Hello,

We carry medicines, spare parts and survey gear to islands and mountain sites that have no runway. We need an unmanned fixed-wing aircraft that takes off and lands vertically and carries a heavy load. We would take 40 a year.

It must lift 65 kg, counting any fuel it burns, at a take-off mass of 175 kg. We cruise at about 100 km/h and want at least three hours of it without a stop. Allow three minutes of hovering at full mass for take-off, landing and one missed approach. If any one propulsion unit fails, the flight must still end in a controlled landing.

Gusts and turns load it between +3.8 and -1.5 g. It has to touch down at 2 m/s, fully loaded, without damage. It stands and works outdoors from -25 to +55 °C.

Ready to fly, it has to stand in a bay 9 m wide and 4.5 m deep, under a 2 m door. For the lorry it must come apart into pieces no longer than 3.3 m. The crew loads cargo without tools and lashes it with our own straps, which are 25 mm wide.

We can pay about 150,000 euros for each complete aircraft, with tooling spread over the first 120. The builder is a light-aircraft workshop. It has no means of laying up carbon, and few hands for fitting work, so please design for that.

Please send us a proposal, and say plainly where it falls short.

Kind regards,
Head of flight operations

# The design

**Load cases and a tight weight budget**

At 175 kg and 3.8 g the wing carries 175 × 9.81 × 3.8 = 6.5 kN. A 2 m/s touchdown brings ½ × 175 × 2² = 350 J. Taking off the 65 kg payload leaves 110 kg for the aircraft with its batteries.

**Getting 175 kg off the ground**

Tilting the cruise propellers would save motors, but one seized tilt joint would prevent a safe landing. I keep lift and cruise separate.

Four large rotors fail the brief, because losing one leaves a corner without lift. Eight single rotors on two booms need four 1,016 mm discs in line. The outer motors would stand 3,048 mm apart, and with its faired ends the boom would outgrow the 3.3 m that the lorry takes. So I stack the eight in four coaxial pairs, 2 m apart across and 1,866 mm fore and aft.

Each motor gives 42 kgf alone. In pairs the eight give about 290 kgf, 1.66 times the weight. Hover needs 13.7 N m from each motor, against 15.4 rated and 22.5 peak. The drive is direct, with two ball bearings in each motor.

The rotor axes lean 5° outward. This gives each pair's thrust a yaw arm of 933 × sin 5° = 81 mm. Both rotors of a pair turn the same way, so that their torque adds to that yaw.

**Three hours in the air**

If lift is ten times drag, cruise takes 172 N × 28 m/s = 4.8 kW. Three hours are 14.4 kWh. At the lift packs' 190 Wh/kg that is 76 kg of battery, more than the payload. Petrol does it with 30 litres, about 22 kg.

One engine would be lighter, but if it failed over the sea, the lift rotors could only set the aircraft down in the water. Two on the wings would yaw the aircraft when one stops. I put two 120 cc twins at opposite ends of one central nacelle, one pulling and one pushing. The rear one is timed to run left-handed, so both take the same 31 × 16 inch propeller. Each engine is rated at 11 N m, which is 7.5 kW at 6,500 rpm.

Each engine stands on four standoffs, bolted through rubber bushes in a phenolic firewall. The bolts hold it even if the rubber fails.

**Booms that hold the lift system**

Each boom carries four motors, their controllers, two 24-cell packs and half the tail. The packs ride ahead of the spar to balance the tail. A laden hover draws 260 A per boom at 89 V; half the voltage would double that. Two contactors work in parallel. Either alone takes 300 A for 100 s, so a landing on one must end within that.

The boom is a beam. A 1.5 mm deck of 7075 is its upper flange under the wing, and two 3 mm longerons are the lower one. The motors sit on bent 5052 brackets, screwed to 6 mm cheeks of 7075.

**A wing that comes apart**

The wing parts 1,140 mm from the centre. Bolted lugs would need fitting by hand at every joint. I use a 50 × 42 mm carbon tube that slides 350 mm into a 7075 sleeve on each side. A drag pin stops the panel from turning, and one M6 screw locks it.

At 3.8 g an outer panel lifts about 2.15 kN, some 1.25 m out. That is 2.7 kN m, or 440 MPa in the tube. A 7075 tube of this section would be close to yield and weigh nearly twice as much.

The centre wing stands on a pylon over the fuselage, which leaves the top of the hull ahead of it free for loading. Its M8 bolts are 76 mm apart. A roll moment of 1,000 N m, three quarters of it at the main spar, puts 9.9 kN on a bolt.

**Skins without a lay-up room**

Riveted aluminium suits the workshop, but the swelling booms and hull would need stretch-formed panels and many hours. I press the skins from thermoset (bakelite), mostly 1.2 mm thick. Pressing wants an even wall and no undercut, so bodies split along their middles. Strips lap many of the seams inside and line the halves up.

Pressed skin alone would buckle, so spruce stringers and plywood ribs support it in the wing's torsion box. Spar caps and the main frame are 7075. Ribs, webs and nearly all frames are laser-cut, with tabs and slots at several joints.

The price decides the small shapes. At 40 to 160 a year, cowls, winglets and small hatches do not repay a mould, so they are printed in nylon.

**Cargo, fuel and the balance point**

The tank stands under the wing's spars, close to the balance point, so burning fuel hardly shifts it. Straps hold it, because polyethylene 490 mm wide grows about 6 mm between -25 and +55 °C. A metal ring frame and a gasketed wall separate fuel from cargo.

Two 7075 rails carry eight lashing eyes, with 28 mm slots for the 25 mm straps. The large top hatch is held by a tongue in front and two draw latches.

**Wheels and surfaces**

The main legs are 7075 leaf springs, thinning from 15 to 8 mm. The nose wheel trails on a fork against a shock absorber.

One servo type, 2.5 N m rated and 6.8 peak, works every surface, the throttles and the steering. An aileron 771 mm long with an 85 mm chord needs about 0.8 N m at 28 m/s, taking a hinge-moment coefficient of 0.3. The steering link gives way at 120 to 220 N. On a 28 mm arm that is at most 6.2 N m, below the servo's peak.

**Leads and hoses**

The loom runs along the cargo bay and up the pylon. Keyed plugs part it at the pylon, booms, wing joints and tail. Two separate 12 V buses each feed one engine, one radio and one contactor per boom. Fuel lines have dry-break couplings at the wing. A stop button sits on the nose, ahead of the front cruise propeller. It lies between the front lift discs, the lower of which are 963 mm apart, so a ground-only radio stop must do the same from outside them. Both must also block the starters during loading.

**Building and servicing**

The fuselage is closed round its frames and gets its wheels. The centre wing with its nacelle is bolted on, then come booms, tail and outer panels. Lift propellers, tank, the fuselage and nacelle hatches and the cruise propellers are last. Packs drop out of a hatch held by three screws, and each controller comes out of the boom's side on four.

**Check against the brief**

- Payload: missed. My parts estimate is about 126 kg empty against 110. At 175 kg that leaves about 49 kg for fuel and cargo, less what the stronger lift system and the skin reinforcement below will add. This is the price of building without laid-up carbon. Would the buyer accept that, or pay for carbon skins made elsewhere? Whether those would save the missing 16 kg and the additions is still to be worked out.
- Hover: met on paper in mild weather, where 80 % of 24 Ah at 260 A lasts 4.4 minutes. To be tested with packs at -25 °C, which give less. Thin air at mountain sites takes more power: the buyer must name the highest one, and hover there be worked out.
- Speed and endurance: to be tested. At an estimated 7.5 litres an hour, 30 litres last four hours.
- One failure: missed at full mass. A lone lift motor gives 42 kgf where a quarter of the weight is 44, so the other stations must share, and it runs above its rated torque. That leaves none for control: stronger lift motors and propellers are needed, their reserve over 44 kgf to be worked out, at a cost in mass. At 11 kW and 89 V a lone motor already draws 124 A, so its 125 A fuse must grow too, and its 150 A controller be checked. If a pack drops out, its twin must give 260 A through a 250 A fuse, so fuse and contacts must grow and the cells be checked. One engine may just hold cruise, still to be tested once the stopped propeller's drag is worked out.
- +3.8 and -1.5 g: missed in the pressed skins. They are overstressed at the wing's hatch corners and cable holes at 3.8 g. Skin behind the rear spar, on the pylon and along the hatch sill ripples earlier. Glued laminate doublers at the corners and holes, and more stringers under the rippling skin, must be sized, and cost payload. The joiner tube needs a proof load.
- Touchdown at 2 m/s: missed in the skin at the wing's hatch corners and cable holes. The doublers must cover this case too. The legs should stay elastic, which a sum and a drop test must show. The gear bars reach about 400 MPa, a thin margin below 7075's yield near 500. The peaks at their holes must be worked out, and the bars deepened if they yield.
- -25 to +55 °C, outdoors: to be tested, also in rain. How hot the lift packs get in a hover at +55 °C must be worked out first, and cooling added if the cells' limit is passed.
- Parking bay: met. Span is 8.0 m, length 3.9 m over the parked rotor blades, and height 1.76 m.
- Lorry: met. The longest piece is a wing panel of 2.89 m.
- Loading without tools, 25 mm straps: met, with the front propeller turned level. Upright, its tip stands only about 15 mm above the hatch, so its clearance on the rubber mounts is to be tested. Light aircraft need 25 mm, so the nacelle must rise by 10 mm plus the tip's measured travel.
- Price: not costed. Parts, hours and tooling over 120 aircraft must be added up against 150,000 euros. Pressed skins, laser-cut flat parts, printed covers, and a single type each of servo and cruise propeller serve it.
- 40 a year without carbon lay-up: not shown. Nothing is laid up in the workshop, but a press for wing skins 2.65 m long must be found and the fitting hours worked out. The carbon tube, propellers and spinners are bought.

**Open points**

Not yet in the model that follows:

- Holding up release: lift thrust, fuses and pack contacts, skin reinforcement, propeller clearance and stops.
- With the buyer: payload and highest site.

design.py (build123d, millimetres) builds the pieces and their assembly, and ends with product, the parts list, where each made piece names the folder of its shop programs. Part 1 of 6:

FILE: design.py
"""Eight-metre VTOL fixed-wing cargo drone: eight lift rotors on two booms, two petrol engines, inverted-V tail."""
import math
from collections import defaultdict
from dataclasses import dataclass
from functools import cache

from build123d import *


# x runs to the left wing tip, y aft from the middle of the rotors, z up from the ground.
YEARLY = 40
MOULDED = "bakelite"
PANEL = "phenolic laminate"
PLY, SPRUCE = "plywood", "spruce"
STRONG = "aluminium 7075-T6"
ALLOY, BENT, STAINLESS, ACETAL = "aluminium 6061-T6", "aluminium 5052-H32", "stainless steel 304", "acetal (POM)"
SKIN, BOOM_SKIN, RUDDER_SKIN, PRINT_WALL = 1.2, 1.2, 1.5, 1.4
BOND = 0.12  # glue line
SEAM = 0.5  # gap round hatches
WEB, RIB, FRAME = 1.5, 3, 4  # panel thicknesses
STRIP_W, STRIP_RELIEF, NOSE_STRIP = 20, 2.6, 5.5  # strips that lap the seams inside: width, flat on the frames, depth in the leading edge

# Aerofoil rows: station, leading edge, trailing edge, thickness, camber.
EDGE = 2.6  # thickness of trailing edges
WING_Z, INCIDENCE = 1018, 3
JOINT_X, TIP_X = 1140, 3790
CENTRE_ROWS = (0, -264, 358, 84, 22), (JOINT_X, -237, 320, 84, 22)
OUTER_ROWS = CENTRE_ROWS[1], (TIP_X, -169, 233, 60, 16)
WINGLET_ROWS = (  # and the rise over the chord plane
    (*OUTER_ROWS[1], 0), (3828, -163, 235, 58, 15, 1), (3864, -145, 242, 53, 14, 6), (3898, -114, 252, 45, 12, 15),
    (3928, -70, 261, 37, 10, 26), (3953, -16, 268, 29, 8, 38), (3972, 45, 272, 22, 6, 49), (3986, 112, 275, 15, 4, 58),
    (3994, 182, 276, 9, 2, 65), (4000, 252, 277, 3, 0, 70))
LIGHT_AT, LIGHT_R = (3892, -168), 78
ANTENNA_AT, ANTENNA_SEAT, ANTENNA_D, ANTENNA_H, PLINTH_D = (573, 7), 76, 64, 24, 100
WING_HATCH_AT, WING_HATCH = (350, 60), (190, 120)
LEDGE_RIB = 3, 15  # width and depth, under each top hatch
BOSS_D, BOSS_DEPTH = 9, 11  # round each tapping screw of a cover

# Wing structure
SPAR_Y, SPAR_W, CAP, CAP_WAISTS, CAP_TIP_W = -71, 62, 3, ((1700, 28), (2700, 12)), 10
FILLET, FILLET_POST = 4, 56  # square strips in the corners of webs and caps: 2.2 MPa in their glue at 3.8 g
CENTRE_WEB_HOLES, OUTER_WEB_HOLES = (38, 55), (30, 44)  # diameter and pitch, where the webs carry under 6 MPa of shear
REAR_SPAR_Y = 134  # its front face
PLUG = 20  # the winglet's reach into the panel
SPAR_END = TIP_X - PLUG - 1
JOINER_D, JOINER_WALL, JOINER_Z = 50, 4, 22  # ground to slide in both sleeves, so that it bears at their ends
SLEEVE_D, SLEEVE_WALL, SLEEVE_L, SLEEVE_FORMER = 52, 0.9, 350, 6
SLEEVE_KEY, SLEEVE_KEY_LIP = 44, 16.5  # width, and the height of its lips over the sleeve's axis
CAP_SLOT = 138, 186, 18, 8  # where the sleeve has taken over from the caps: distance from the joint, length, width, radius
SKIN_WINDOWS = (250, 170), (-208, 56)  # inside the nacelle, clear of the torsion box: y and length
BOX_END = JOINT_X + SLEEVE_L + RIB
DRAG_PIN_D, DRAG_PIN_AT, DRAG_PIN_IN, DRAG_PIN_OUT = 14, (119, 14), 32, 136
LOCK_BLOCK = 28, 30, 34
CENTRE_RIBS = 64.5, 200, 500, 730, 960.5, 1039.5, JOINT_X - RIB / 2
OUTER_RIBS = JOINT_X + RIB / 2, 1270, 1510, 1725, 1940, 2170, 2400, 2725, 3180, 3510, SPAR_END - RIB / 2
NOSE_RIBS = 200, 510, 820, CENTRE_RIBS[-1], OUTER_RIBS[0], 1540, 1940, 2330, 2725, 3510
STRINGER = 3, 12  # they keep the skins of the torsion box from buckling between -1.5 and 3.8 g
STRINGER_ROWS = (  # upper or lower skin, first station, length, shares of the chord
    (1, 22, 220, (0.415, 0.472, 0.529, 0.586)), (1, 458, 680, (0.415, 0.472, 0.529, 0.586)), (1, 23, 1115, (0.18,)), (-1, 23, 1115, (0.16, 0.425, 0.54)),
    (1, JOINT_X + 1, 2045, (0.41, 0.5, 0.59, 0.68)), (1, JOINT_X + 1, 1590, (0.17,)), (-1, JOINT_X + 1, 1590, (0.16, 0.47)), (-1, JOINT_X + 1, 1115, (0.62,)))
LOOM_Y, LOOM_Z = -10, 20
RISER_WAY, PANEL_WAY, RIB_POST = (19, 23, 26), (LOOM_Y, LOOM_Z, 18), 48
LOAD_RIBS = {0: (1, [RISER_WAY]), 4: (-1, [PANEL_WAY, RISER_WAY]), 5: (1, [PANEL_WAY])}  # beside pylon and booms: the side of their corner posts, their cable ways
BLOCK, BLOCK_R, HARDPOINT_R = (68, 22, 30), 1.5, 10  # hardpoints and saddles
BOLT_X, BLOCK_SCREWS = 24, (-10, 10)
PYLON_BLOCK_W, PYLON_BOLT_X, PYLON_SCREWS = 118, 38, (-51, -22, 22, 51)  # for 1000 N m of roll, three quarters of it at the main spar
ROLL_BEAM, ROLL_BEAM_SCREWS = ((50, BLOCK[1]), (72, 9), (136, 9)), (-126, -90, -22, 22, 90, 126)  # its x and depth
BOLT_Y = SPAR_Y - SPAR_W / 2 - BLOCK[1] / 2, REAR_SPAR_Y - BLOCK[1] / 2
HARDPOINT_Z, SPACER_D, SPACER_L = -8, 18, 16
SADDLE_Z = HARDPOINT_Z - SPACER_L - BLOCK[2]

# Control surfaces: stations of their ends, their chords at the first and last, stations of their horns.
AILERON_ENDS, AILERON_CHORDS, AILERON_HORNS = (1950, 2725, 3500), (88, 82), (2340, 3120)
RUDDER_ENDS, RUDDER_CHORDS, RUDDER_HORNS = (160, 603, 1045), (84, 60), (325, 682)
FLAP_GAP, SHROUD, COVE = 4, 6, 26
HINGE_D, HINGE_WALL, HINGE_IN, HINGE_PLAY, HINGE_BY_HORN = 5, 1, 16, 0.5, 45
TANG, TANG_SCREW = (33, 10), -50  # a bracket's reach through the spar and its height; its screw
AILERON_RIB_L, RUDDER_RIB_L = 110, 40  # the ribs that the brackets are bolted to
ARM, LINK = 28, 80  # every servo works a parallelogram
SERVO = 38, 40, 20
SERVO_LUGS, SERVO_LUG_X = (-34, 14), -12.5
SERVO_SCREWS = [(y, z) for y in SERVO_LUGS for z in (-5, 5)]  # standard servo: 48 x 10
HORN_X, BALL_HALF = 5.5, 3  # from the top of the servo's case
ROD_X = HORN_X + RIB / 2 + BALL_HALF
HATCH_SCREWS = [(x, y) for x in (-47, 18) for y in (-33, 13)]
SERVO_BAY_AT, SERVO_BAY, SERVO_DEPTH = (-14.5, -10), (80, 70), 12

# Hull rows steer a B-spline: y, half width, bottom, top, bulge of the corners in per cent.
FUSELAGE_ROWS = (
    (-1328, 3, 432, 438, 0), (-1328, 30, 408, 468, 0), (-1230, 98, 356, 541, 5), (-1000, 202, 284, 650, 9),
    (-700, 290, 227, 742, 11), (-350, 313, 194, 800, 8), (0, 298, 187, 799, 6), (350, 254, 240, 757, 6),
    (700, 161, 382, 688, 4), (1000, 60, 534, 634, 0), (1158, 4, 615, 623, 0))
HATCH_LINE = (-1400, 680), (-1040, 420), (-524, 576), (-406, 686), (-300, 950)
HATCH_BLEND, FLANGE_W, HATCH_LIFT = 180, 16, 42  # it comes off forward, at this slope
LATCH_AT, KEEPER_AT = (-482, 73), (-518, 64)  # y, and degrees from the top
PYLON_ROWS = (690, -330, 470, 160, 0), (1060, -240, 420, 150, 0)
BOOM_X, BOOM_Z, CANT, ROTOR_Y = 1000, 901, 5, 933
BOOM_END, CONE_Z = 1345, 15
BOOM_ROWS = (
    (-1242, 2, -40, -36, 0), (-1242, 11, -47, -29, 0), (-1170, 46, -64, 16, 4), (-1060, 77, -76, 62, 12),
    (-933, 86, -85, 85, 22), (-810, 77, -76, 77, 16), (-700, 57, -58, 86, 16), (-560, 57, -54, 87, 16),
    (-400, 57, -54, 87, 16), (-270, 57, -54, 120, 16), (-110, 59, -54, 134, 16), (110, 61, -54, 134, 16),
    (310, 62, -55, 116, 15), (450, 60, -54, 90, 14), (680, 58, -54, 85, 14), (810, 78, -74, 80, 16),
    (933, 86, -85, 85, 22), (1050, 79, -70, 79, 12), (1160, 50, -35, 65, 0), (1250, 50, -35, 65, 0),
    (1350, 50, -35, 65, 0))
CONE_ROWS = tuple((y, r, -r, r, 0) for y, r in ((1340, 50), (1500, 50), (1700, 50), (1950, 39), (2130, 26), (2192, 14), (2192, 2)))
NACELLE_Y, ENGINE_Z, COWL_SEAM, COWL_NOSE = -30, 1120, 428, 734
NACELLE_ROWS = tuple((y, 178, z, 140, 8) for y, z in ((-435, -122), (-145, -138), (145, -154), (435, -170)))
FRONT_COWL_ROWS = (
    (-COWL_NOSE, 128, -52, 62, 8), (-712, 166, -68, 92, 10), (-610, 192, -92, 122, 9), (-500, 180, -118, 138, 8),
    (-450, 178, -121, 140, 8), (-400, 178, -124, 140, 8))
REAR_COWL_ROWS = (
    (-COWL_NOSE, 124, -52, 62, 8), (-712, 160, -76, 94, 10), (-610, 190, -132, 124, 10), (-500, 180, -168, 138, 8),
    (-450, 178, -171, 140, 8), (-400, 178, -168, 140, 8))
COWL_VALLEY = 16  # between the cheeks
COWL_BAND, COWL_GROOVE = 22, (1.5, 0.5)  # the band along the rear cowl's seam; width and depth of the line that ends it
NACELLE_HATCH, NACELLE_HATCH_Y = (156, 236), 230
EXHAUST_X, EXHAUST_Y, EXHAUST_D, EXHAUST_TOP, EXHAUST_HOLE = 68, -494, 32, 213, 62
CRUISE_Y, SPINNER_D, SPINNER_TIP = -762, 116, -884

# Tail
TAIL_CORNER, TAIL_SLOPE, TAIL_SLANT = 62, 43, 1120  # the panel's line starts this far above the cone's axis
TAIL_ROWS = (100, 1704, 2127, 46, 0), (1085, 2194, 2440, 27, 0)
TAIL_ROOT_ROW, BRIDGE_ROW = (1640, 2135, 48, 0), (2214, 2460, 26, 0)
FIN_ROWS, FIN_CANT = ((45, 1642, 2115, 26, 0), (295, 1979, 2153, 10, 0)), 12
TAIL_RIBS, TAIL_SPAR_AT = (101.5, 215, 560, 995, 1083.5), 0.22
ROOT_FRAME_Y, ROOT_BLADE, BRIDGE_SPAR_Y, BRIDGE_BLADE = (1870, 1945), 26, 2285, 14
SPIGOT_D, SPIGOT_WALL, SPIGOT_Y = 76, 1, (1200, 1480)
SPIGOT_NOSE, SOCKET_TUBE = (18, 6), (78, 0.9)  # length and taper of the lead-in; diameter and wall
SPIGOT_FRAMES = 1210, 1335, 1355, 1470
TAIL_LOCK, TAIL_LOCK_Y, TAIL_LOCK_SCREWS = (78, 30, 10), 1263, (-20, 20)
NUT_PLATE = 54, 10, 6

# Lift units: blade rows are radius, chord, blade angle, thickness.
MOTOR_D, MOTOR_SEAT, MOTOR_H, MOTOR_SCREW, PROP_SCREW = 142, 74, 62, 18, 11
COLLAR_R, COLLAR_Z = 74, 86
BEARING = 12, 28, 8  # 6001
MOTOR_STACK = 16, 32  # where the laminations start, and their height
LIFT_HUB = 66, 16
LIFT_BLADE = (  # the shank and the blade, which meet at a corner of the trailing edge
    ((20, 36, 5, 10), (65, 42, 17, 11), (110, 66, 22, 11), (158, 98, 20, 10)),
    ((158, 98, 20, 10), (260, 82, 15, 8), (360, 66, 12, 6), (440, 51, 10, 5), (485, 39, 9, 4), (508, 24, 8, 3)))
CRUISE_HUB = 60, 32
LIFT_PLATE, CRUISE_PLATE = (46, 3), (52, 4)  # they spread the screws' preload over the hubs, at 11 and 16 MPa
CRUISE_BLADE = [((18, 36, 15, 18), (65, 42, 34, 15), (130, 62, 27, 11), (200, 62, 18, 8), (290, 46, 13, 5), (365, 28, 10, 3), (394, 15, 9, 2))]
ESC_FACE, ESC_BODY, ESC_X, ESC_SCREWS = (145, 68), (110, 58, 32), 83, [(u, v) for u in (-65, 65) for v in (-24, 24)]
BEZELS = {"front": (200, 76, 30), "rear": (153, 76, 6)}  # length, height, corner radius
POD_HALF, CHEEK_X, CHEEK, MOUNT_T, MOUNT_L, MOUNT_HOLE, MOUNT_SCREW = 110, 32, 6, 3, 78, 24, (30, 22)
MOUNT_WINDOW, MOUNT_WINDOW_Z = (40, 30, 8), -37
PACK, PACK_Y, TRAY_Z, BAY_END = (84, 296, 104), (-648, -316), 66, -142
BATTERY_HATCH_LINE = (-822, -110), (-816, -36), (-150, -36), (-144, -110)
BAY_MIDDLE, CLEAT, CLEAT_Y = -474, (16, 22), (-810, -487, -155)
BOOM_WAYS = [(x, 16, 24) for x in (-51, 51)]  # cable ways in the frames
PACK_SOCKET, PACK_SOCKET_Z, PACK_SOCKET_SCREWS = (104, 23, 20), 40, (-10, 10)  # a pack plugs in as it is pushed up
PACK_PIN, PACK_LUG = (32, 10, 8, 14), (32, 17.5, 20)  # x, distance from the pack, diameter and length; each of the pack's connectors
PACK_TOWER, PACK_DATA, PACK_DATA_X = (14, 16), (10, 8, 7), 16  # round each of the pack's power contacts, and its data and interlock contacts
CONTACTOR, CONTACTOR_Z, CONTACTOR_SCREW, CONTACTOR_STUD = (46, 58), (-92, -142), 28, 12
FUSE_BLOCK, FUSE_BLOCK_Y, FUSE, FUSE_PITCH = (86, 120, 16), 250, (19, 69, 11), 21
FUSE_STUDS, FUSE_BLOCK_SCREWS = {1: (5, 36), -1: (45, 29)}, [(x, y) for x in (-32, 32) for y in (-50, 50)]  # y and height of the plus and minus studs
PACK_WAYS, MAIN_WAY = [(x, PACK_SOCKET_Z - dz, 24) for x in (-51, 51) for dz in (2, 13)], (0, -17, 28)
COIL_WAY = 0, 38, 14
BOOM_DECK_Y, BOOM_DECK_Z, BOOM_DECK_WINDOW = (-400, 480), 78, 72
BOOM_STRIPS = {"front": (-800, -310, 1), "rear": (350, 800, 1), "keel": (-135, 800, -1)}  # from, to, top or bottom
LONGERON_X, LONGERON_Y, LONGERON_Z = 45, (-700, 440), -22
LONGERON_WAYS = [(hand * (LONGERON_X + 6), LONGERON_Z + RIB / 2, 14) for hand in (-1, 1)]
STRAP_W, STRAP_T, STRAP_Y = 25, 1.5, 90

# Engines, in the frame of the front one
FIREWALL_Y, FIREWALL, ENGINE_FEET, STANDOFF_L = -406, 3, [(x, z) for x in (-45, 45) for z in (-50, 50)], 122
ISOLATOR_D, ISOLATOR_H, ISOLATOR_NECK, WASHER = 20, 8, 12, (18, 6.4, 1.6)  # a pair at each foot, bolted through the firewall between washers
CYLINDER_Y, MUFFLER_Z, THROTTLE_AT = -620, 86, (-12, -500, -56)
ENGINE_Y = FIREWALL_Y - FIREWALL / 2 - ISOLATOR_H - WASHER[2] - STANDOFF_L
BACKPLATE = 8
HUB_FACE = ENGINE_Y - CRUISE_Y - CRUISE_HUB[1] / 2 - BACKPLATE
STUB_Z, STUB_BORE, STUB_WALL, STUB_FOOT, STUB_THREAD = 118, 25, 0.75, 6, (30, 1.5, 14)
MUFFLER_D, MUFFLER_HALF, HEADER_D, OUTLET_D, WRAP = 46, 88, 24, 38, 5
COWL_LIP, COWL_SCREWS = 18, (50, 100, 260, 310)
IGNITION_AT, BRACKET_SCREWS = (0, 84), ((-6, -3), (5, -3))
FIREWALL_WAYS = (80, -20, 26), (-80, -20, 14), (-120, 45, 14), (120, 45, 14)
FIREWALL_RIB, FIREWALL_RIB_AT = (24, 226), (57, 8)  # beside the engine's feet
HUB_SCREW_R = 17
BAFFLE, BAFFLE_GAP, BAFFLE_LAP, BAFFLE_SCREWS = 0.6, 3, 9, (0, 42, 138, 180, 222, 318)
GENERATOR_R, STARTER_AT = 44, (0, 14)

# Landing gear
MAIN_WHEEL, MAIN_X, GEAR_Y, AXLE_DROP = (190, 48), 543, 169, 172
AXLE_BLOCK, AXLE_BLOCK_X, AXLE_SCREWS = (40, 40), 505, [(u, y) for u in (-29, -12) for y in (-14, 14)]
AXLE_HEAD, AXLE_WASHER = (21, 17, 2, 7), (30, 10.5, 2.5)  # diameter, across its hexagon, their heights; under the nut
WHEEL_BEARING, BEARING_GAP, BEARING_SEAT = (17, 30, 7), 16, 29.98  # 6903
AXLE_D = WHEEL_BEARING[0]
NOSE_WHEEL, NOSE_AT = (146, 32), (0, -852, 73)
LEG_T, LEG_W, LEG_TIP_W, LEG_DROOP, LEG_BEND, LEG_ROOT_X, LEG_KNEE_X, LEG_SLANT = 15, 112, 84, 27, 120, 68, 225, 253
LEG_TIP_T, LEG_PAD, LEG_NOTCH = 8, 42, (84, 64, 31)  # it thins to a pad at the axle, and is forked between the inner bolts
LEG_BOLTS = [(x, y) for x in (85, 135) for y in (-46, 46)]
GEAR_BAR, GEAR_BAR_END, GEAR_BAR_SCREWS, GEAR_BAR_SCREW_Z = (292, 22, 34), (92, 16), (-110, 0, 110), 13  # it tapers from that x to that height
GEAR_BAR_EYES = 22, (-50, -19, 19, 50)
STRUT_Y, STRUT_D, STRUT_FOOT, JOURNAL_D, JOURNAL_FILLET, BUSH_D = -925, 28, 246, 24, 1, 28
FORK_W, FORK_T, FORK_NOSE, STAY_KNEE, STAY_BOLTS, PIVOT_D = 37, 4, (-62, 207), (-40, 246), (256, 290), 10
SHOCK_D, SHOCK_ROD, SHOCK_EYE, SHOCK_FOOT, SHOCK_TOP, SHOCK_STROKE = 26, 12, 16, 140, 236, 25  # 60 mm at the wheel
HOUSING, HOUSING_Z, HOUSING_SCREWS = (52, 40, 90), 308.2, [(x, z) for x in (-20, 20) for z in (16, 54)]
GUSSET_X, GUSSET_SCREWS, HOUSING_EYE = (HOUSING[0] + RIB) / 2, [(y, z) for y in (-13, 13) for z in (7, 63)], (26, 35)
NOSE_WELL = 60, 50, 12  # the opening in the belly
STEERING_STOP_R, STEERING_HORNS = 20.5, 56  # the tiller meets a screw head just past the servo's travel

# Inside the fuselage
FLOOR_BEAM_X, TANK_BEAM_X, BEAM_H, TENON = 52, 80, 28, 14
LASHING_X, LASHING_Y, LASHING_EYE = 145, (-680, -520, -360, -200), (46, 12)  # the eyes stand up from two rails, through the floor
PITOT_WAY_Y = -712
RING, RING_T, FUEL_WALL, FUEL_WALL_LAP = 40, 2.5, 0.8, 16  # width and thickness of the main frame; the wall that shuts it
GASKET, GASKET_GAP = 1.5, 1  # closed-cell nitrile sponge, free and squeezed
FUEL_HATCH_AT, FUEL_HATCH = (-12, 32), (170, 120)  # on the right shoulder: y, and degrees from the top
DRAINS, DRAIN_D = ((-136, 177), (-154, 177)), 7  # in each half, at the lowest point of the fuel bay and of the cargo bay
FUSELAGE_STRIPS = {"keel": (-890, -146, -1, 1.8), "aft keel": (-142, 1040, -1), "spine": (500, 1040, 1, 1.4)}
DECK_Z, FLOOR_Z, GEAR_FRAME_Z = 380, 300, 360
NOSE_FRAME_Y, GEAR_FRAME_Y, BAY_FRAME_Y, TANK_FRAME_Y = -1116, STRUT_Y + (HOUSING[1] + FRAME) / 2, -760, 461
TANK_FRAME_WINDOW = 0, 488, 344, 352, 168
TANK, TANK_R, TANK_EDGE, TANK_WALL = (490, 190, 384), 156, 25, 2.5  # 30 litres
TANK_Y, TANK_Z, TANK_DOOR = 4, -712, 422  # from the wing's origin: under the spars, at the centre of gravity
TANK_BOSS, TANK_MOUTH, TANK_SCREW_R = (86, 8), 40, 30  # diameter and height of the seat of its flange
TANK_FLANGE, TANK_PORTS = 4, (18, 26)  # thickness with its gasket; radius and height of its hose ports
RIVET_NUT = 6, 9, 0.5, 16  # M4, closed end: shank, head, its height, length
TANK_STRAPS = -58, 58
TANK_BEAD = (60, 148), 20, 4  # rings sunk into each flat wall: radii, radius of their section, depth
DAMPER_H, DAMPERS = 36, [(-88, -1095), (88, -1095), (-170, -790), (170, -790)]
BATTERY, BATTERY_Y = (150, 50, 48), -1035
AUTOPILOT_AT, RADIO_AT, POWER_AT, BOARD_AT = (0, -925), (105, -930), (-75, -828), (72, -828)
SERVO_HUB_AT, AUXILIARY_AT = (54, -925), (-54, -925)
POWER_HOLES = [(x, y) for x in (-56.6, 56.6) for y in (-28.6, 28.6)]
PARTITION_RING, PARTITION_POST, PARTITION_WINDOW = 30, 30, (-512, 356)  # level and height
POST_RIB, POST_RIB_TOP, POST_RIB_TAPER, POST_RIB_TABS = 28, -317, 50, (-680, -344)  # depth, level of its top, length of its tapers, levels of its tabs
PYLON_WINDOW = 0, -165, 70, 170, 29  # in the partition
PYLON_RIB_END, PYLON_RIB_TAB = 370, 12
PYLON_RIB_WINDOWS = {"front": [(0, 4, 112, 190, 30)], "rear": [(0, 160, 92, 76, 28), (0, 240, 62, 68, 24), (0, 314, 30, 64, 14)]}
UNIT_SCREW, PUMP_AT, FLOOR_FRAME_Y = 20, (58, -284), -440
LOOM_AT, LOOM_WAY, KEEL_WAY, AERIAL_WAY = (215, 446), 30, (-35, 275), -762  # cable ways along the bay and under its floor
PYLON_WAY, AERIAL_GROMMET = (18, -150), 9  # through the main frame, sealed after the leads are in
FITTINGS = {"Stop button": (-1190, 235), "Pitot probe": (-690, 250), "Fuel filler": (160, 332), "Fuel vent": (-30, 222), "Laser altimeter": (-600, 187)}
AERIALS = (-280, 198), (330, 200)
BOARD, BOARD_HOLES = (130, 90), [(x, y) for x in (-60, 60) for y in (-40, 40)]

BOARD_HALVES = {"A": 31, "B": -31}
HALF_PLUGS = {  # pin 1 of each socket; LEFT and RIGHT feed a contactor in that boom
    "IGNITION": (-23, 29), "PUMP": (-12.5, 29), "LEFT": (-2, 29), "RIGHT": (8.5, 29), "STOP": (19, 29),
    "CONTROL": (-24, -9), "RADIO": (-21, -36), "INLET": (0, -36), "+5V": (17, -36)}
BOARD_PLUGS = {f"{name}_{bus}": (x + dx, y) for bus, dx in BOARD_HALVES.items() for name, (x, y) in HALF_PLUGS.items()} | {"LAMPS": (-2, -36)}
X, Y, Z = Vector(1, 0, 0), Vector(0, 1, 0), Vector(0, 0, 1)
LOW = Align.CENTER, Align.CENTER, Align.MIN
HIGH = Align.CENTER, Align.CENTER, Align.MAX
FAR = 5000


def sin(degrees):
    return math.sin(math.radians(degrees))


def cos(degrees):
    return math.cos(math.radians(degrees))


def mix(a, b, t):
    return tuple(p + (q - p) * t for p, q in zip(a, b))


def circle_of(radius, count=6, first=0):
    return [(radius * cos(first + 360 * k / count), radius * sin(first + 360 * k / count)) for k in range(count)]


def frame(origin, x_dir, z_dir):
    """A place whose z is z_dir, and whose x lies as near x_dir as it can."""
    z = Vector(z_dir).normalized()
    return Location(Plane(Vector(origin), Vector(x_dir) - z * z.dot(Vector(x_dir)), z))


def at(place, *point):
    return (place * Pos(Vector(*point))).position


def way(place, direction):
    return at(place, direction) - place.position


def across(x):
    """The place of a flat piece drawn in (y, z)."""
    return frame((x, 0, 0), Y, X)


def athwart(y):
    """The place of a flat piece drawn in (x, z)."""
    return frame((0, y, 0), X, -Y)


def slab(x=(-FAR, FAR), y=(-FAR, FAR), z=(-FAR, FAR)):
    return Solid.make_box(*(max(v) - min(v) for v in (x, y, z)), Plane((min(x), min(y), min(z))))


def rod(d, start, end):
    run = Vector(end) - Vector(start)
    return Solid.make_cylinder(d / 2, run.length, Plane(Vector(start), z_dir=run))


def rounded(width, height, radius):
    face = Face.make_rect(width, height)
    return face.fillet_2d(radius, face.vertices())


def prism(face, place, start, end):
    return Solid.extrude(face.moved(place * Pos(0, 0, start)), way(place, Z) * (end - start))


def polygon(points):
    return Face(Wire.make_polygon([Vector(*p) for p in points]))


def largest(shape):
    return max(shape.solids(), key=lambda solid: solid.volume)


def ring(points, **ends):
    return Wire([Edge.make_spline(points, periodic=True, parameters=list(range(len(points) + 1)), **ends)])


WING = Pos(0, 0, WING_Z) * Rot(-INCIDENCE, 0, 0)
BOOM = Pos(BOOM_X, 0, BOOM_Z) * Rot(0, CANT, 0)
NACELLE = Pos(0, NACELLE_Y, ENGINE_Z)
CONE = Pos(at(BOOM, 0, 0, CONE_Z))
UP_TAIL = Vector(-cos(TAIL_SLOPE), 0, sin(TAIL_SLOPE))
TAIL = Pos(-CONE.position.X, 0, CONE.position.Z + TAIL_CORNER) * Rot(0, -TAIL_SLOPE, 0)  # the right panel
FIN = CONE * Rot(0, 90 + FIN_CANT, 0)
PYLON = Rot(0, -90, 0)
GEAR_Z = (MAIN_WHEEL[0] / 2 - WING_Z + GEAR_Y * sin(INCIDENCE)) / cos(INCIDENCE) + AXLE_DROP
GEAR = WING * Pos(0, GEAR_Y, GEAR_Z)
LEG_TIP = Pos(LEG_KNEE_X, 0, -LEG_T - LEG_BEND) * Rot(0, LEG_DROOP, 0) * Pos(LEG_SLANT, 0, LEG_BEND)
THROTTLE = frame(THROTTLE_AT, -X, Z)
HATCH = Rot(90 - HATCH_LIFT - 15, 0, 0)  # its mould opens along this z
FAIRING = Rot(0, -40, 0)  # their moulds open along this x


@dataclass(frozen=True)
class Foil:
    """A straight-tapered lifting surface along x, with four-digit sections whose crest is at 30% of the chord."""
    root: tuple
    tip: tuple

    def row(self, x):
        return mix(self.root, self.tip, (abs(x) - self.root[0]) / (self.tip[0] - self.root[0]))[1:]

    def point(self, x, u, inset=0.0):
        return foil_point(self.row(x), u, inset)

    def find(self, x, y, side, inset):
        low, high = 0.0, 1.0
        for _ in range(30):
            u = (low + high) / 2
            low, high = (u, high) if self.point(x, side * u, inset)[0] < y else (low, u)
        return side * u

    def z(self, x, y, side, inset=0.0):
        return self.point(x, self.find(x, y, side, inset), inset)[1]

    def on(self, x, y, side):
        """The place on the skin, with z pointing out."""
        slope = Vector(self.z(x - 1, y, side) - self.z(x + 1, y, side), self.z(x, y - 1, side) - self.z(x, y + 1, side), 2)
        return frame((x, y, self.z(x, y, side)), X, slope * side)

    def rib(self, x, start=-FAR, end=FAR):
        """The room between the skins at a station, from one y to another."""
        inset = SKIN + 0.7 * BOND
        x += RIB / 2
        last = foil_end(self.row(x), 2 * inset)
        low, high = ([max(min(self.find(x, y, side, inset), last), -last) for y in (start, end)] for side in (-1, 1))
        spans = [(low[1], high[1])] if start == -FAR else [low[::-1], high]
        runs = [[Vector(*self.point(x, a + (b - a) * k / 20, inset)) for k in range(21)] for a, b in spans]
        edges = [edge for run, after in zip(runs, runs[1:] + runs[:1]) for edge in (Edge.make_spline(run, parameters=list(range(21))), Edge.make_line(run[-1], after[0]))]
        return Face(Wire(edges))

    def web(self, place, start, end, thick):
        """The outline of an upright spar along the x of place, between two stations."""
        along, origin, runs = way(place, X), place.position, []
        for side in (-1, 1):
            run = []
            for k in range(7):
                reach = (start + (end - start) * k / 6 - origin.X) / along.X
                faces = [at(place, reach, 0, face) for face in (-thick / 2, thick / 2)]
                run.append(Vector(reach, side * min(side * (self.z(p.X, p.Y, side, SKIN + BOND) - p.Z) for p in faces)))
            runs.append(run[::-side])
        return Face(Wire([Edge.make_spline(runs[0]), Edge.make_line(runs[0][-1], runs[1][0]), Edge.make_spline(runs[1]), Edge.make_line(runs[1][-1], runs[0][0])]))

    @cache
    def body(self, stations, inset=0.0, tip_draft=0.0):
        leans = [0] * (len(stations) - 1) + [tip_draft]
        return Solid.make_loft([foil_wire(self.row(x), inset, Pos(x, 0, 0) * Rot(0, -lean, 0)) for x, lean in zip(stations, leans)], ruled=True)


def foil_point(row, u, inset=0.0):
    """u runs from -1 at the lower trailing edge through 0 at the nose to 1 at the upper one."""
    nose, tail, thick, camber = row

    def outline(v):
        s = v * v
        half = 5 * thick * (0.2969 * abs(v) - 0.126 * s - 0.3516 * s ** 2 + 0.2843 * s ** 3 - 0.1036 * s ** 4) + s * EDGE / 2
        line = camber * (1 - ((s - 0.3) / (0.3 if s < 0.3 else 0.7)) ** 2)
        return nose + s * (tail - nose), line + math.copysign(half, v)

    (y, z), (y0, z0), (y1, z1) = outline(u), outline(u - 1e-4), outline(u + 1e-4)
    step = math.hypot(y1 - y0, z1 - z0)
    return y + inset * (z1 - z0) / step, z - inset * (y1 - y0) / step


def foil_end(row, inset):
    """The room inside stops short of the trailing edge, which leaves a land to bond."""
    return math.sqrt(1 - 5 * inset / (row[1] - row[0]))


def foil_wire(row, inset, place, count=14):
    points = [at(place, 0, *foil_point(row, foil_end(row, inset) * k / count, inset)) for k in range(-count, count + 1)]
    return Wire([Edge.make_spline(points, parameters=list(range(len(points)))), Edge.make_line(points[-1], points[0])])


@dataclass(frozen=True)
class Hull:
    """A streamlined body along y. level: its widest line stays at z = 0; shoulder: its back is flatter than its belly."""
    rows: tuple
    sections: int
    around: int = 24
    level: bool = False
    valley: float = 0
    shoulder: float = 0
    first_angle: float = 270

    def row(self, u):
        spans = len(self.rows) - 3
        knots, t = [0] * 3 + list(range(spans + 1)) + [spans] * 3, u * spans
        first = min(max(int(t), 0), spans - 1)
        rows = list(self.rows[first:first + 4])
        for depth in (1, 2, 3):
            for j in range(3, depth - 1, -1):
                low, high = knots[first + j], knots[first + j + 4 - depth]
                rows[j] = mix(rows[j - 1], rows[j], (t - low) / (high - low))
        return rows[3]

    def find(self, y):
        low, high = 0.0, 1.0
        for _ in range(36):
            u = (low + high) / 2
            low, high = (u, high) if self.row(u)[0] < y else (low, u)
        return u

    def skin(self, u, angle):
        """angle: from the top toward +x."""
        y, half, bottom, top, bulge = self.row(u)
        corner = sin(2 * angle) ** 2
        reach = 1 + bulge / 100 * corner * (0.55 + 0.45 * corner) * (1 + self.shoulder * cos(angle))
        x, rise = half * reach * sin(angle), reach * cos(angle)
        z = (top - bottom) / 2 * rise + (top + bottom) / 2 * (rise ** 2 if self.level else 1)
        if self.valley and rise > 0:
            z -= self.valley * math.exp(-(x / 42) ** 2) * sin(180 * min(max((-y - 470) / 300, 0), 1)) ** 2
        return Vector(x, y, z)

    def normal(self, u, angle):
        return (self.skin(u, angle + 0.1) - self.skin(u, angle - 0.1)).cross(self.skin(u + 1e-4, angle) - self.skin(u - 1e-4, angle)).normalized()

    def point(self, u, angle, inset):
        out = self.normal(u, angle)
        return self.skin(u, angle) - Vector(out.X, 0, out.Z) * (inset / max(1 - out.Y ** 2, 0.08))

    def on(self, y, angle):
        """The place on the skin, with z pointing out and x aft."""
        u = self.find(y)
        return frame(self.skin(u, angle), Y, self.normal(u, angle))

    def half_width(self, y, z, inset):
        u, low, high = self.find(y), 0.0, 180.0
        for _ in range(22):
            angle = (low + high) / 2
            low, high = (angle, high) if self.point(u, angle, inset).Z > z else (low, angle)
        return self.point(u, angle, inset).X

    def belly(self, x, y, inset):
        u, low, high = self.find(y), 90.0, 180.0
        for _ in range(22):
            angle = (low + high) / 2
            low, high = (angle, high) if self.point(u, angle, inset).X > x else (low, angle)
        return self.point(u, angle, inset).Z

    def deck(self, start, end, z, thick, inset):
        """The outline of a level panel from wall to wall."""
        stations = [start + (end - start) * k / 24 for k in range(25)]
        rim = [Vector(min(self.half_width(y, level, inset) for level in (z, z + thick)), y) for y in stations]
        other = [Vector(-p.X, p.Y) for p in reversed(rim)]
        return Face(Wire([Edge.make_spline(rim), Edge.make_line(rim[-1], other[0]), Edge.make_spline(other), Edge.make_line(other[-1], rim[0])]))

    def angles(self):
        return [self.first_angle + 360 * k / self.around for k in range(self.around)]

    @cache
    def body(self, inset=0.0, start=None, end=None, sections=None):
        first, last = 0 if start is None else self.find(start), 1 if end is None else self.find(end)
        fine = [first + (last - first) * k / 600 for k in range(601)]
        rows, run, count = [self.row(u) for u in fine], [0], (sections or self.sections) - 1
        for a, b in zip(rows, rows[1:]):
            run.append(run[-1] + math.dist(a[:4], b[:4]) / math.sqrt(a[1] + 4))
        chosen = [fine[min(range(601), key=lambda i: abs(run[i] - run[-1] * k / count))] for k in range(count + 1)]
        return Solid.make_loft([ring([self.point(u, a, inset) for a in self.angles()]) for u in chosen])

    def outline(self, place, thick, inset):
        """The largest flat piece at that place that stays inside the skin."""
        back, ahead, points = place.inverse(), way(place, Z), []
        for angle in self.angles():
            both = []
            for face in (-thick / 2, thick / 2):
                y = place.position.Y
                for _ in range(4):
                    spot = at(back, self.point(self.find(y), angle, inset))
                    y -= (spot.Z - face) / ahead.Y
                both.append(Vector(spot.X, spot.Y))
            out = way(back, self.normal(self.find(y), angle))
            points.append(min(both, key=out.dot))
        ends = [sum(((points[i - k] - points[i + k]) * 3 * (math.sqrt(3) - 2) ** k for k in range(1, 8)), Vector()) for i in (0, -1)]  # no kink where it closes
        return Face(ring(points, tangents=ends, scale=False))


CENTRE, OUTER, STABILISER, VENTRAL, STALK = (Foil(*rows) for rows in (CENTRE_ROWS, OUTER_ROWS, TAIL_ROWS, FIN_ROWS, PYLON_ROWS))
FUSELAGE_HULL, BOOM_HULL, CONE_HULL = Hull(FUSELAGE_ROWS, 50, 32, shoulder=0.35, first_angle=202.5), Hull(BOOM_ROWS, 72, 32), Hull(CONE_ROWS, 40, 16)
NACELLE_HULL = Hull(NACELLE_ROWS, 8, 40, True)
COWL_HULLS = {end: Hull(rows, 14, 40, True, COWL_VALLEY) for end, rows in (("front", FRONT_COWL_ROWS), ("rear", REAR_COWL_ROWS))}


@cache
def winglet_body(hollow=False):
    rows = WINGLET_ROWS[:7] if hollow else WINGLET_ROWS
    return Solid.make_loft([foil_wire(row[1:5], hollow * SKIN * (1 + k / 9), Pos(row[0] - hollow * k / 2, 0, row[5] - hollow * k * k / 20)) for k, row in enumerate(rows)])


def bend_stations(start, corner, end, first_row, last_row, count, easing=0):
    """Sections (row, place) along a parabola in the x-z plane."""
    for k in range(count + 1):
        t = k / count
        heading = ((corner - start) * (1 - t) + (end - corner) * t).normalized()
        spot = start * (1 - t) ** 2 + corner * (2 * t * (1 - t)) + end * t ** 2
        yield mix(first_row, last_row, t + easing * t * (1 - t)), frame(spot, heading, heading.cross(Y))


def root_stations():
    """From inside the tail cone up to the panel, about the cone's axis."""
    corner = Z * TAIL_CORNER
    return list(bend_stations(Z * 8, corner, corner + UP_TAIL * TAIL_ROWS[0][0], TAIL_ROOT_ROW, TAIL_ROWS[0][1:], 6))


BRIDGE = Pos(0, 0, at(TAIL, TAIL_SLANT, 0, 0).Z)


def bridge_stations():
    """From the top of the left panel round to the level middle."""
    corner, short = X * -at(TAIL, TAIL_SLANT, 0, 0).X, TAIL_SLANT - TAIL_ROWS[1][0]
    return list(bend_stations(corner - UP_TAIL * short, corner, corner - X * short, TAIL_ROWS[1][1:], BRIDGE_ROW, 4, 1))


def bend_bodies(stations, beyond):
    """The outside and inside of a bent aerofoil, and the room on one side of its chords; beyond is that side, as (x, z)."""
    outer, inner = (Solid.make_loft([foil_wire(row, inset, place) for row, place in run]) for run, inset in ((stations[1:-1], 0), (stations, SKIN)))
    line = [Vector(place.position.X, place.position.Z) for _, place in stations]
    run = beyond.cross(Z) * math.copysign(1, beyond.cross(Z).dot(line[-1] - line[0]))
    corners = [line[-1], line[-1] + run, line[-1] + run + beyond, line[0] - run + beyond, line[0] - run, line[0]]
    return outer, inner, prism(Face(Wire([Edge.make_spline(line), *(Edge.make_line(p, q) for p, q in zip(corners, corners[1:]))])), athwart(0), -FAR, 0)


def blade(rows, hand):
    """A blade along +y that lifts toward +z; hand 1 turns anticlockwise, seen from there."""
    wires = []
    for radius, chord, angle, thick in rows:
        lead = min(chord / 2, 20 + chord / 8)
        wires.append(foil_wire((-lead, chord - lead, thick - 1, chord / 40), 0, Pos(0, radius, 0) * Rot(0, hand * angle, -90 * hand), 5))
    return Solid.make_loft(wires)


@dataclass(frozen=True)
class Flaps:
    """Two control surfaces on one hinge line."""
    foil: Foil
    ends: tuple
    chords: tuple
    horns: tuple
    travel: float
    skin: float

    def size(self, x):
        """The hinge's y and z, the nose radius and the chord at a station."""
        rows = []
        for end, chord in zip(self.ends[::2], self.chords):
            y = self.foil.row(end)[1] - chord
            low, high = (self.foil.z(end, y, side) for side in (-1, 1))
            rows.append((y, (low + high) / 2, (high - low) / 2 - 0.3, chord))
        return mix(*rows, (x - self.ends[0]) / (self.ends[2] - self.ends[0]))

    def hinge(self, x):
        """On the hinge line, x along it and y level."""
        here, ahead = (Vector(v, *self.size(v)[:2]) for v in (x, x + 100))
        along = (ahead - here).normalized()
        return frame(here, along, Z - along * along.Z)

    def place(self, x):
        """The same, with y toward the trailing edge."""
        _, z, _, chord = self.size(self.ends[1])
        return self.hinge(x) * Rot(-math.degrees(math.atan2(z, chord)), 0, 0)

    def sweep(self):
        """Turns a surface from its hinge line until its ends lie along y."""
        along = way(self.hinge(0), X)
        return Rot(0, 0, math.degrees(math.atan2(along.Y, along.X)))

    def span(self, k):
        return self.ends[k] + FLAP_GAP / 2, self.ends[k + 1] - FLAP_GAP / 2

    def brackets(self, k):
        return self.ends[k] + HINGE_IN, max(self.horns[k] + HINGE_BY_HORN, sum(self.span(k)) / 2), self.ends[k + 1] - HINGE_IN

    def beside(self, k, j, reach=(FRAME + RIB) / 2):
        """On the side of a bracket where its rib lies."""
        return self.hinge(self.brackets(k)[j]) * across(-reach if k else reach)

    def along(self, k, x):
        """From the horn of surface k to a station."""
        return (x - self.horns[k]) / way(self.hinge(x), X).X

    def section(self, x, inset, spot):
        _, _, radius, chord = self.size(x)
        chord *= way(self.hinge(x), X).X
        wedge = math.degrees(math.asin((radius - EDGE / 2) / chord))
        nose = [spot(-(radius - inset) * cos(a), (radius - inset) * sin(a)) for a in ((90 + wedge) * k / 6 for k in range(-6, 7))]
        half = EDGE / 2 + inset * (5 * sin(wedge) - 1) / cos(wedge)
        corners = [nose[-1], spot(chord - 5 * inset, half), spot(chord - 5 * inset, -half), nose[0]]
        return Wire([Edge.make_spline(nose, parameters=list(range(13))), *(Edge.make_line(p, q) for p, q in zip(corners, corners[1:]))])

    def body(self, k, inset=0.0, end_wall=0.0):
        """Its ends lie along the airflow, and lean in for draft."""
        along, wires = way(self.hinge(0), X), []
        for x, inward in zip(self.span(k), (1, -1)):
            x += inward * end_wall
            reach = self.along(k, x)
            wires.append(self.section(x, inset, lambda y, z: Vector(reach + y * along.Y / along.X + inward * z * sin(1.5), y, z)))
        return Solid.make_loft(wires, ruled=True)

    def spar(self):
        return self.hinge(self.ends[0]) * athwart(-COVE - RIB / 2)

    def spar_y(self, x, face):
        """Where the front (-1) or rear (1) face of the spar ahead of the hinge meets a rib."""
        return self.size(x + face * RIB / 2)[0] + (face * (RIB + BOND) / 2 - COVE - RIB / 2) / way(self.hinge(x), X).X

    def cut_out(self):
        (a, front), (b, back) = ((x, self.size(x)[0] - SHROUD) for x in (self.ends[0] - FLAP_GAP / 2, self.ends[2] + FLAP_GAP / 2))
        return prism(polygon([(a, front), (b, back), (b, FAR), (a, FAR)]), Pos(), -200, 200)

    @cache
    def servo(self, k):
        """The places of the servo's case, flush under the lower skin, and of its linkage."""
        hinge, swing = self.hinge(self.horns[k]) * Pos(-HORN_X, 0, 0), 0.0
        for _ in range(6):
            linkage = hinge * Rot(swing, 0, 0) * Pos(0, -LINK, 0)
            middle = at(linkage, *SERVO_BAY_AT, 0)
            skin, along = self.foil.on(middle.X, middle.Y, -1), way(hinge, X)
            inward = way(skin, -Z)
            case = frame(linkage.position, along, inward - along * inward.dot(along))
            swing -= math.degrees((at(case.inverse(), skin.position).Z + SERVO_DEPTH - 0.7) / LINK)
        return case, linkage

    def windows(self):
        """In the lower skin: the servo bays, and room for the horns."""
        for k in (0, 1):
            bay = rounded(SERVO_BAY[0] + 2 * BOND, SERVO_BAY[1] + 0.6, 5).moved(self.servo(k)[0] * Pos(*SERVO_BAY_AT, 1.6 - SERVO_DEPTH))
            yield Solid.extrude(bay.translate(Z * -150), Z * 300)
            yield slab((-4, 12), (-20, 0), (-200, 200)).moved(self.hinge(self.horns[k]))


AILERONS = Flaps(OUTER, AILERON_ENDS, AILERON_CHORDS, AILERON_HORNS, 20, SKIN)
RUDDERS = Flaps(STABILISER, RUDDER_ENDS, RUDDER_CHORDS, RUDDER_HORNS, 25, RUDDER_SKIN)


@dataclass(frozen=True)
class Moulding:
    """A skin between two bodies, on one side of a parting. The cavity forms its windows, the core its notches;
    holes (place on the skin, diameter) are drilled afterwards."""
    outer: Solid
    inner: Solid
    pull: str
    windows: tuple = ()
    notches: tuple = ()
    holes: tuple = ()
    parting: Solid = None

    def side(self):
        return self.parting or slab(**{self.pull[1].lower(): (0, FAR if self.pull[0] == "+" else -FAR)})


def drill_reach(d):
    return 3 + d / 2


def shell(form):
    with BuildPart() as part:
        add(form.outer)
        add(form.side(), mode=Mode.INTERSECT)
        for cut in (form.inner, *form.windows, *form.notches):
            add(cut, mode=Mode.SUBTRACT)
        if form.holes:
            add([rod(d, at(place, Z * -drill_reach(d)), at(place, Z * drill_reach(d))) for place, d in form.holes], mode=Mode.SUBTRACT)
    return part.part


def opposite(piece, about=Plane.YZ):
    with BuildPart() as part:
        mirror(piece, about=about)
    return part.part


WINGLET_LIE = Rot(40, 0, 0)


def laid(piece, lie):
    """A long print lies corner to corner in the powder bed."""
    with BuildPart() as part:
        add(piece.transform_shape(Matrix(lie.wrapped.Transformation())))
    return part.part


def panel(outline, thick, windows=(), holes=()):
    """A flat piece about z = 0. windows: (x, y, width, height, corner radius); holes: (x, y, diameter)."""
    with BuildPart() as part:
        with BuildSketch(Plane.XY.offset(-thick / 2)):
            add(outline)
            for x, y, width, height, radius in windows:
                with Locations((x, y)):
                    if radius:
                        RectangleRounded(width, height, radius, mode=Mode.SUBTRACT)
                    else:
                        Rectangle(width, height, mode=Mode.SUBTRACT)
            for x, y, d in holes:
                with Locations((x, y)):
                    Circle(d / 2, mode=Mode.SUBTRACT)
        extrude(amount=thick, dir=Z)
    return part.part


def lightening(stations, level, height, pitch=130):
    """Slots in a spar, between the stations where something meets it."""
    stations, slots = sorted(stations), []
    for start, end in zip(stations, stations[1:]):
        count = round((end - start) / pitch - 0.2)
        slots += [(start + (end - start) * (k + 0.5) / count, level, (end - start) / count - 30, height, height / 2 - 1) for k in range(count)]
    return slots


def above(level):
    """A window that takes off all above a level."""
    return 0, level + FAR / 2, FAR, FAR, 0


def over_strip(outline):
    """A window that leaves a flat under a frame, for the keel strip."""
    return above(outline.bounding_box().min.Y + STRIP_RELIEF - FAR)


def strip_form(hull, skin, ends, start, end, side, thick=SKIN):
    """It laps the upper (1) or lower (-1) seam of a hull from inside, and lines the halves up."""
    middles = [(y, sum(hull.row(hull.find(y))[2:4]) / 2) for y in (start, end)]
    parting = prism(polygon([*middles, (end, side * FAR), (start, side * FAR)]), across(0), -STRIP_W / 2, STRIP_W / 2)
    bodies = (hull.body(skin + BOND + depth, *ends) for depth in (0, thick))
    return Moulding(*bodies, "+Z" if side > 0 else "-Z", parting=parting)


def turned(profile, holes=()):
    """profile: (radius, z) corners; holes: (diameter, from, to)."""
    with BuildPart() as part:
        with BuildSketch(Plane.XZ):
            Polygon(*profile, align=None)
        revolve(axis=Axis.Z)
        for hole in holes:
            add(rod(*hole), mode=Mode.SUBTRACT)
    return part.part


def tube(d, bore, length, holes=()):
    return turned([(bore / 2, 0), (d / 2, 0), (d / 2, length), (bore / 2, length)], holes)


def block(size, holes, radius=BLOCK_R):
    with BuildPart() as part:
        with BuildSketch():
            RectangleRounded(*size[:2], radius)
        extrude(amount=size[2])
        for hole in holes:
            add(rod(*hole), mode=Mode.SUBTRACT)
    return part.part


PITCH = {3: 0.5, 4: 0.7, 5: 0.8, 6: 1.0, 8: 1.25, 10: 1.5}

def blind_thread(d, place, depth):
    """Tapped along -z of place, and drilled four pitches further."""
    core, end = (d - PITCH[d]) / 2, -depth - 4 * PITCH[d]
    corners = (0, 0), (d / 2, 0), (d / 2, -depth), (core, -depth), (core, end), (0.1, end - 0.57 * core), (0, end - 0.57 * core)
    return Solid.revolve(polygon([(r, 0, z) for r, z in corners]), 360, Axis.Z).moved(place)


# ---------------------------------------------------------------- wing

def centre_body(inset=0.0):
    return CENTRE.body((-JOINT_X - 5 - inset, 0, JOINT_X + 5 + inset), inset)


def ends_off(start, end):
    return slab(x=(-FAR, start)), slab(x=(end, FAR))


def through_wing(x, y, side, d):
    return frame((x, y, CENTRE.z(x, y, side)), X, Z * side), d


BOLTS_FROM_ABOVE = [(-BOOM_X, BOLT_Y[0]), (BOOM_X, BOLT_Y[0]), (0, BOLT_Y[1])]
BOLTS_FROM_BELOW = [(-BOOM_X, BOLT_Y[1]), (BOOM_X, BOLT_Y[1]), (0, BOLT_Y[0])]
LOCK_X = JOINT_X - RIB - LOCK_BLOCK[0] / 2
RISER_Y, FUEL_Y, SOCKET_D = 20, 75, 24  # ways up through the wing
PYLON_SOCKET_D, COUPLING_D, COUPLING_X, BOLT_HOLE = 40, 12, 14, 15
COUPLINGS = [CENTRE.on(hand * COUPLING_X, FUEL_Y, -1) for hand in (-1, 1)]


def bolt_pairs(stations):
    return [(x + hand * (BOLT_X if x else PYLON_BOLT_X), y) for x, y in stations for hand in (-1, 1)]


def centre_skin(side):
    holes = [(CENTRE.on(0, RISER_Y, side), PYLON_SOCKET_D + 0.2)]
    if side > 0:
        holes += [through_wing(0, FUEL_Y, side, 40), *((CENTRE.on(x, y, side), BOLT_HOLE) for x, y in bolt_pairs(BOLTS_FROM_ABOVE))]
        holes += [through_wing(hand * ANTENNA_AT[0] + dx, ANTENNA_AT[1], side, 12) for hand in (-1, 1) for dx in (-UNIT_SCREW, 0, UNIT_SCREW)]
        hatches = [prism(rounded(*WING_HATCH, 14), Pos(hand * WING_HATCH_AT[0], WING_HATCH_AT[1]), -10, 200) for hand in (-1, 1)]
    else:
        holes += [through_wing(x, y, side, SPACER_D + 0.5) for x, y in bolt_pairs(BOLTS_FROM_ABOVE + BOLTS_FROM_BELOW)] + [(place, COUPLING_D + 0.2) for place in COUPLINGS]
        holes += [hole for hand in (-1, 1) for hole in (through_wing(hand * LOCK_X, DRAG_PIN_AT[0], side, 12), (CENTRE.on(hand * BOOM_X, RISER_Y, side), SOCKET_D + 0.2))]
        hatches = []
    hatches += [prism(rounded(200, length, 20), Pos(0, y), -200, 200) for y, length in SKIN_WINDOWS]
    return Moulding(centre_body(), centre_body(SKIN), "+Z" if side > 0 else "-Z", (*ends_off(-JOINT_X, JOINT_X), *hatches), holes=tuple(holes))


def panel_skin(flaps, side, gap=0.0):
    start, end = flaps.foil.root[0] + gap, flaps.foil.tip[0]
    bodies = (flaps.foil.body((start - 5 - inset, end + 5 + inset), inset) for inset in (0, SKIN))
    return Moulding(*bodies, "+Z" if side > 0 else "-Z", (*ends_off(start, end), flaps.cut_out(), *(flaps.windows() if side < 0 else ())))


def make_centre_upper_skin():
    return shell(centre_skin(1))


def make_centre_lower_skin():
    return shell(centre_skin(-1))


@cache
def make_wing_upper_skin_left():
    return shell(panel_skin(AILERONS, 1, SEAM))


@cache
def make_wing_lower_skin_left():
    return shell(panel_skin(AILERONS, -1, SEAM))


def nose_strip_form(foil, *stations):
    """It laps the leading edge's seam from inside."""
    edge = [(x, foil.row(x)[0] + NOSE_STRIP) for x in stations]
    parting = prism(polygon([*edge, (stations[-1], -FAR), (stations[0], -FAR)]), Pos(), -200, 200)
    bodies = (foil.body((stations[0] - 5 - inset, *stations[1:-1], stations[-1] + 5 + inset), inset) for inset in (SKIN + BOND, 2 * SKIN + BOND))
    return Moulding(*bodies, "-Y", parting=parting)


def centre_nose_strip_form():
    return nose_strip_form(CENTRE, 1 - JOINT_X, 0, JOINT_X - 1)


def wing_nose_strip_form():
    return nose_strip_form(OUTER, JOINT_X + 1, SPAR_END)


def make_centre_nose_strip():
    return shell(centre_nose_strip_form())


@cache
def make_wing_nose_strip_left():
    return shell(wing_nose_strip_form())


def make_wing_nose_strip_right():
    return opposite(make_wing_nose_strip_left())


CAP_ROWS = (JOINT_X + SLEEVE_L, SPAR_W), *CAP_WAISTS, (SPAR_END, CAP_TIP_W)


def cap_width(x):
    k = sum(x >= station for station, _ in CAP_WAISTS)
    (start, wide), (end, narrow) = CAP_ROWS[k:k + 2]
    return wide + (narrow - wide) * max(x - start, 0) / (end - start)


def cap_room(foil, x, side):
    return min(side * foil.z(x, SPAR_Y + edge * cap_width(x) / 2, side, SKIN + BOND / 2) for edge in (-1, 0, 1))


@cache
def cap_z(x, side):
    """The face of the upper or lower cap that lies toward the skin."""
    if x < JOINT_X:
        return side * min(cap_room(CENTRE, station, side) for station in (0, JOINT_X))
    slope = (cap_room(OUTER, SPAR_END, side) - cap_room(OUTER, JOINT_X, side)) / (SPAR_END - JOINT_X)
    return side * min(cap_room(OUTER, station, side) + slope * (x - station) for station in range(JOINT_X, SPAR_END, SLEEVE_L // 2))


def between_caps(start, end, station=None):
    return polygon([(x, cap_z(x if station is None else station, side) - side * CAP) for x, side in ((start, -1), (end, -1), (end, 1), (start, 1))])


def block_screw_holes(x, z):
    return [(x + dx, z + BLOCK[2] / 2, 5.5) for dx in BLOCK_SCREWS]


def pylon_screw_holes(z, stations=PYLON_SCREWS):
    return [(x, z + BLOCK[2] / 2, 6.2) for x in stations]


HARDPOINT_HOLES = [hole for x in (-BOOM_X, BOOM_X) for hole in block_screw_holes(x, HARDPOINT_Z)]


def make_centre_spar_cap():
    return panel(Face.make_rect(2 * JOINT_X, SPAR_W), CAP, [(hand * (JOINT_X - CAP_SLOT[0]), 0, *CAP_SLOT[1:]) for hand in (-1, 1)])


def web_holes(stations, d, pitch):
    return [(x, (cap_z(x, 1) + cap_z(x, -1)) / 2, d) for x, *_ in lightening(stations, 0, 0, pitch)]


def make_centre_spar_web():
    holes = [(hand * x, z, d) for x, z, d in web_holes((CENTRE_RIBS[1], NOSE_RIBS[1], CENTRE_RIBS[3]), *CENTRE_WEB_HOLES) for hand in (-1, 1)]
    return panel(between_caps(-JOINT_X, JOINT_X, 0), WEB, holes=holes + HARDPOINT_HOLES + pylon_screw_holes(HARDPOINT_Z, ROLL_BEAM_SCREWS))


def make_centre_rear_spar():
    half = CENTRE.web(athwart(REAR_SPAR_Y + RIB / 2), 0, JOINT_X, RIB)
    slots = [slot for hand in (-1, 1) for slot in lightening([hand * x for x in CENTRE_RIBS[1:5]], DRAG_PIN_AT[1], 32)]
    return panel([half, half.mirror(Plane.YZ)], RIB, slots, HARDPOINT_HOLES + pylon_screw_holes(HARDPOINT_Z))


def make_outer_spar_cap():
    edge = [(x - JOINT_X, cap_width(x) / 2) for x in (JOINT_X + BOND, *(station for station, _ in CAP_ROWS))]
    return panel(polygon([(x, -y) for x, y in edge] + edge[::-1]), CAP, [(CAP_SLOT[0], 0, *CAP_SLOT[1:])])


def make_joiner_box_web():
    return panel(between_caps(JOINT_X, BOX_END), WEB)


def make_outer_spar_web():
    return panel(between_caps(BOX_END, SPAR_END), WEB, holes=web_holes(OUTER_RIBS[6:], *OUTER_WEB_HOLES))


def hinge_spar(flaps, start, end, ribs=()):
    first = flaps.along(0, flaps.ends[0])
    slots = [(flaps.along(0, x) - first, 0, FRAME + 0.2, TANG[1] + 0.2, 0) for k in (0, 1) for x in flaps.brackets(k)]
    if ribs:
        slots += lightening([slot[0] for slot in slots] + [flaps.along(0, x) - first for x in ribs], 2, 17)
    return panel(flaps.foil.web(flaps.spar(), start, end, RIB), RIB, slots)


def make_outer_rear_spar():
    return hinge_spar(AILERONS, JOINT_X + 1, SPAR_END, OUTER_RIBS)


def box_former(height, thick=RIB, holes=()):
    width = SPAR_W - 2 * WEB
    return panel(Face.make_rect(width, height), thick, [(u * width / 2, v * height / 2, 2 * FILLET + 1, 2 * FILLET + 1, 0) for u, v in square_of(1)], holes)


def make_sleeve_former():
    return box_former(SLEEVE_D + 15, SLEEVE_FORMER, [(0, 0, SLEEVE_D + 0.2)])


def make_spar_diaphragm():
    return box_former(SLEEVE_D + 18)


def spar_fillet(length):
    with BuildPart() as part:
        Box(FILLET, FILLET, length, align=LOW)
    return part.part


def make_centre_spar_fillet():
    return spar_fillet(2 * JOINT_X - 2)


def make_joiner_box_fillet():
    return spar_fillet(BOX_END - JOINT_X - 2)


def make_outer_spar_fillet():
    return spar_fillet(SPAR_END - BOX_END - 2)


def make_spar_post():
    return spar_fillet(FILLET_POST)


def make_rib_post():
    return spar_fillet(RIB_POST)


def sleeve_key(start, side):
    """It beds the sleeve on a cap, so that the sleeve is the spar's web: the cap's 31 kN at 3.8 g give 2.6 MPa at most in its glue."""
    ends, lip = (SLEEVE_FORMER + BOND, SLEEVE_L - SLEEVE_FORMER - BOND), SLEEVE_KEY_LIP
    backs = [(side * (cap_z(start + x, side) - JOINER_Z) - CAP - 0.03, x) for x in reversed(ends)]
    with BuildPart() as part:
        with BuildSketch(Plane.YZ):
            Polygon(*[(lip, x) for x in ends], *backs, align=None)
        extrude(amount=SLEEVE_KEY / 2, both=True)
        Cylinder(SLEEVE_D / 2 + BOND / 2, SLEEVE_L, align=LOW, mode=Mode.SUBTRACT)
    return part.part


def make_joiner_sleeve():
    return tube(SLEEVE_D, SLEEVE_D - 2 * SLEEVE_WALL, SLEEVE_L)


def make_wing_joiner():
    radius, length = JOINER_D / 2, 2 * SLEEVE_L - SEAM
    return turned([(radius - JOINER_WALL, 0), (radius - 1, 0), (radius, 1), (radius, length - 1), (radius - 1, length), (radius - JOINER_WALL, length)])


@cache
def stringers(foil, side):
    """The place and length of each on one skin: z along a straight line of the skin, y up through the stringer's middle."""
    found = []
    for face, start, length, shares in STRINGER_ROWS:
        for share in shares if face == side and foil.root[0] <= start < foil.tip[0] else ():
            root, tip = (Vector(x, *foil.point(x, side * math.sqrt(share), SKIN + BOND)) for x in (start, start + length))
            middle = (root + tip) / 2
            up = way(foil.on(middle.X, middle.Y, 1), Z) if side > 0 else Z
            found.append((frame(root, up.cross(X), tip - root) * Pos(0, -side * STRINGER[1] / 2), length))
    return found


def stringer(length):
    with BuildPart() as part:
        Box(*STRINGER, length, align=LOW)
    return part.part


def notched_rib(foil, x, start, end):
    with BuildSketch() as outline:
        add(foil.rib(x, start, end))
        for side in (-1, 1):
            for place, length in stringers(foil, side):
                reach, up = (x - place.position.X) / way(place, Z).X, way(place, Y)
                if -RIB < reach < length + RIB:
                    with Locations(tuple(at(place, 0, side, reach))[1:]):
                        Rectangle(STRINGER[0] + 0.3, STRINGER[1] + 2.2, rotation=-math.degrees(math.atan2(up.Y, up.Z)), mode=Mode.SUBTRACT)
    return outline.sketch


def cap_notches(x):
    """In a rib that meets the single web: room for the caps and their fillets."""
    sizes = (cap_width(x) + 1, 2 * CAP + 0.4), (WEB + 2 * FILLET + 1, 2 * (CAP + FILLET) + 0.6)
    return [(SPAR_Y, cap_z(x, side), *size, 0) for side in (-1, 1) for size in sizes if x > BOX_END]


def centre_rib(k):
    x = CENTRE_RIBS[k]
    last = x > LOCK_X
    holes = [(LOOM_Y, LOOM_Z, SOCKET_D + 0.2), (*DRAG_PIN_AT, DRAG_PIN_D + 1)] if last else LOAD_RIBS[k][1] if k in LOAD_RIBS else []
    return panel(notched_rib(CENTRE, x, SPAR_Y + SPAR_W / 2, REAR_SPAR_Y), RIB, [] if holes else [(16, LOOM_Z, 84, 30, 14)], holes)
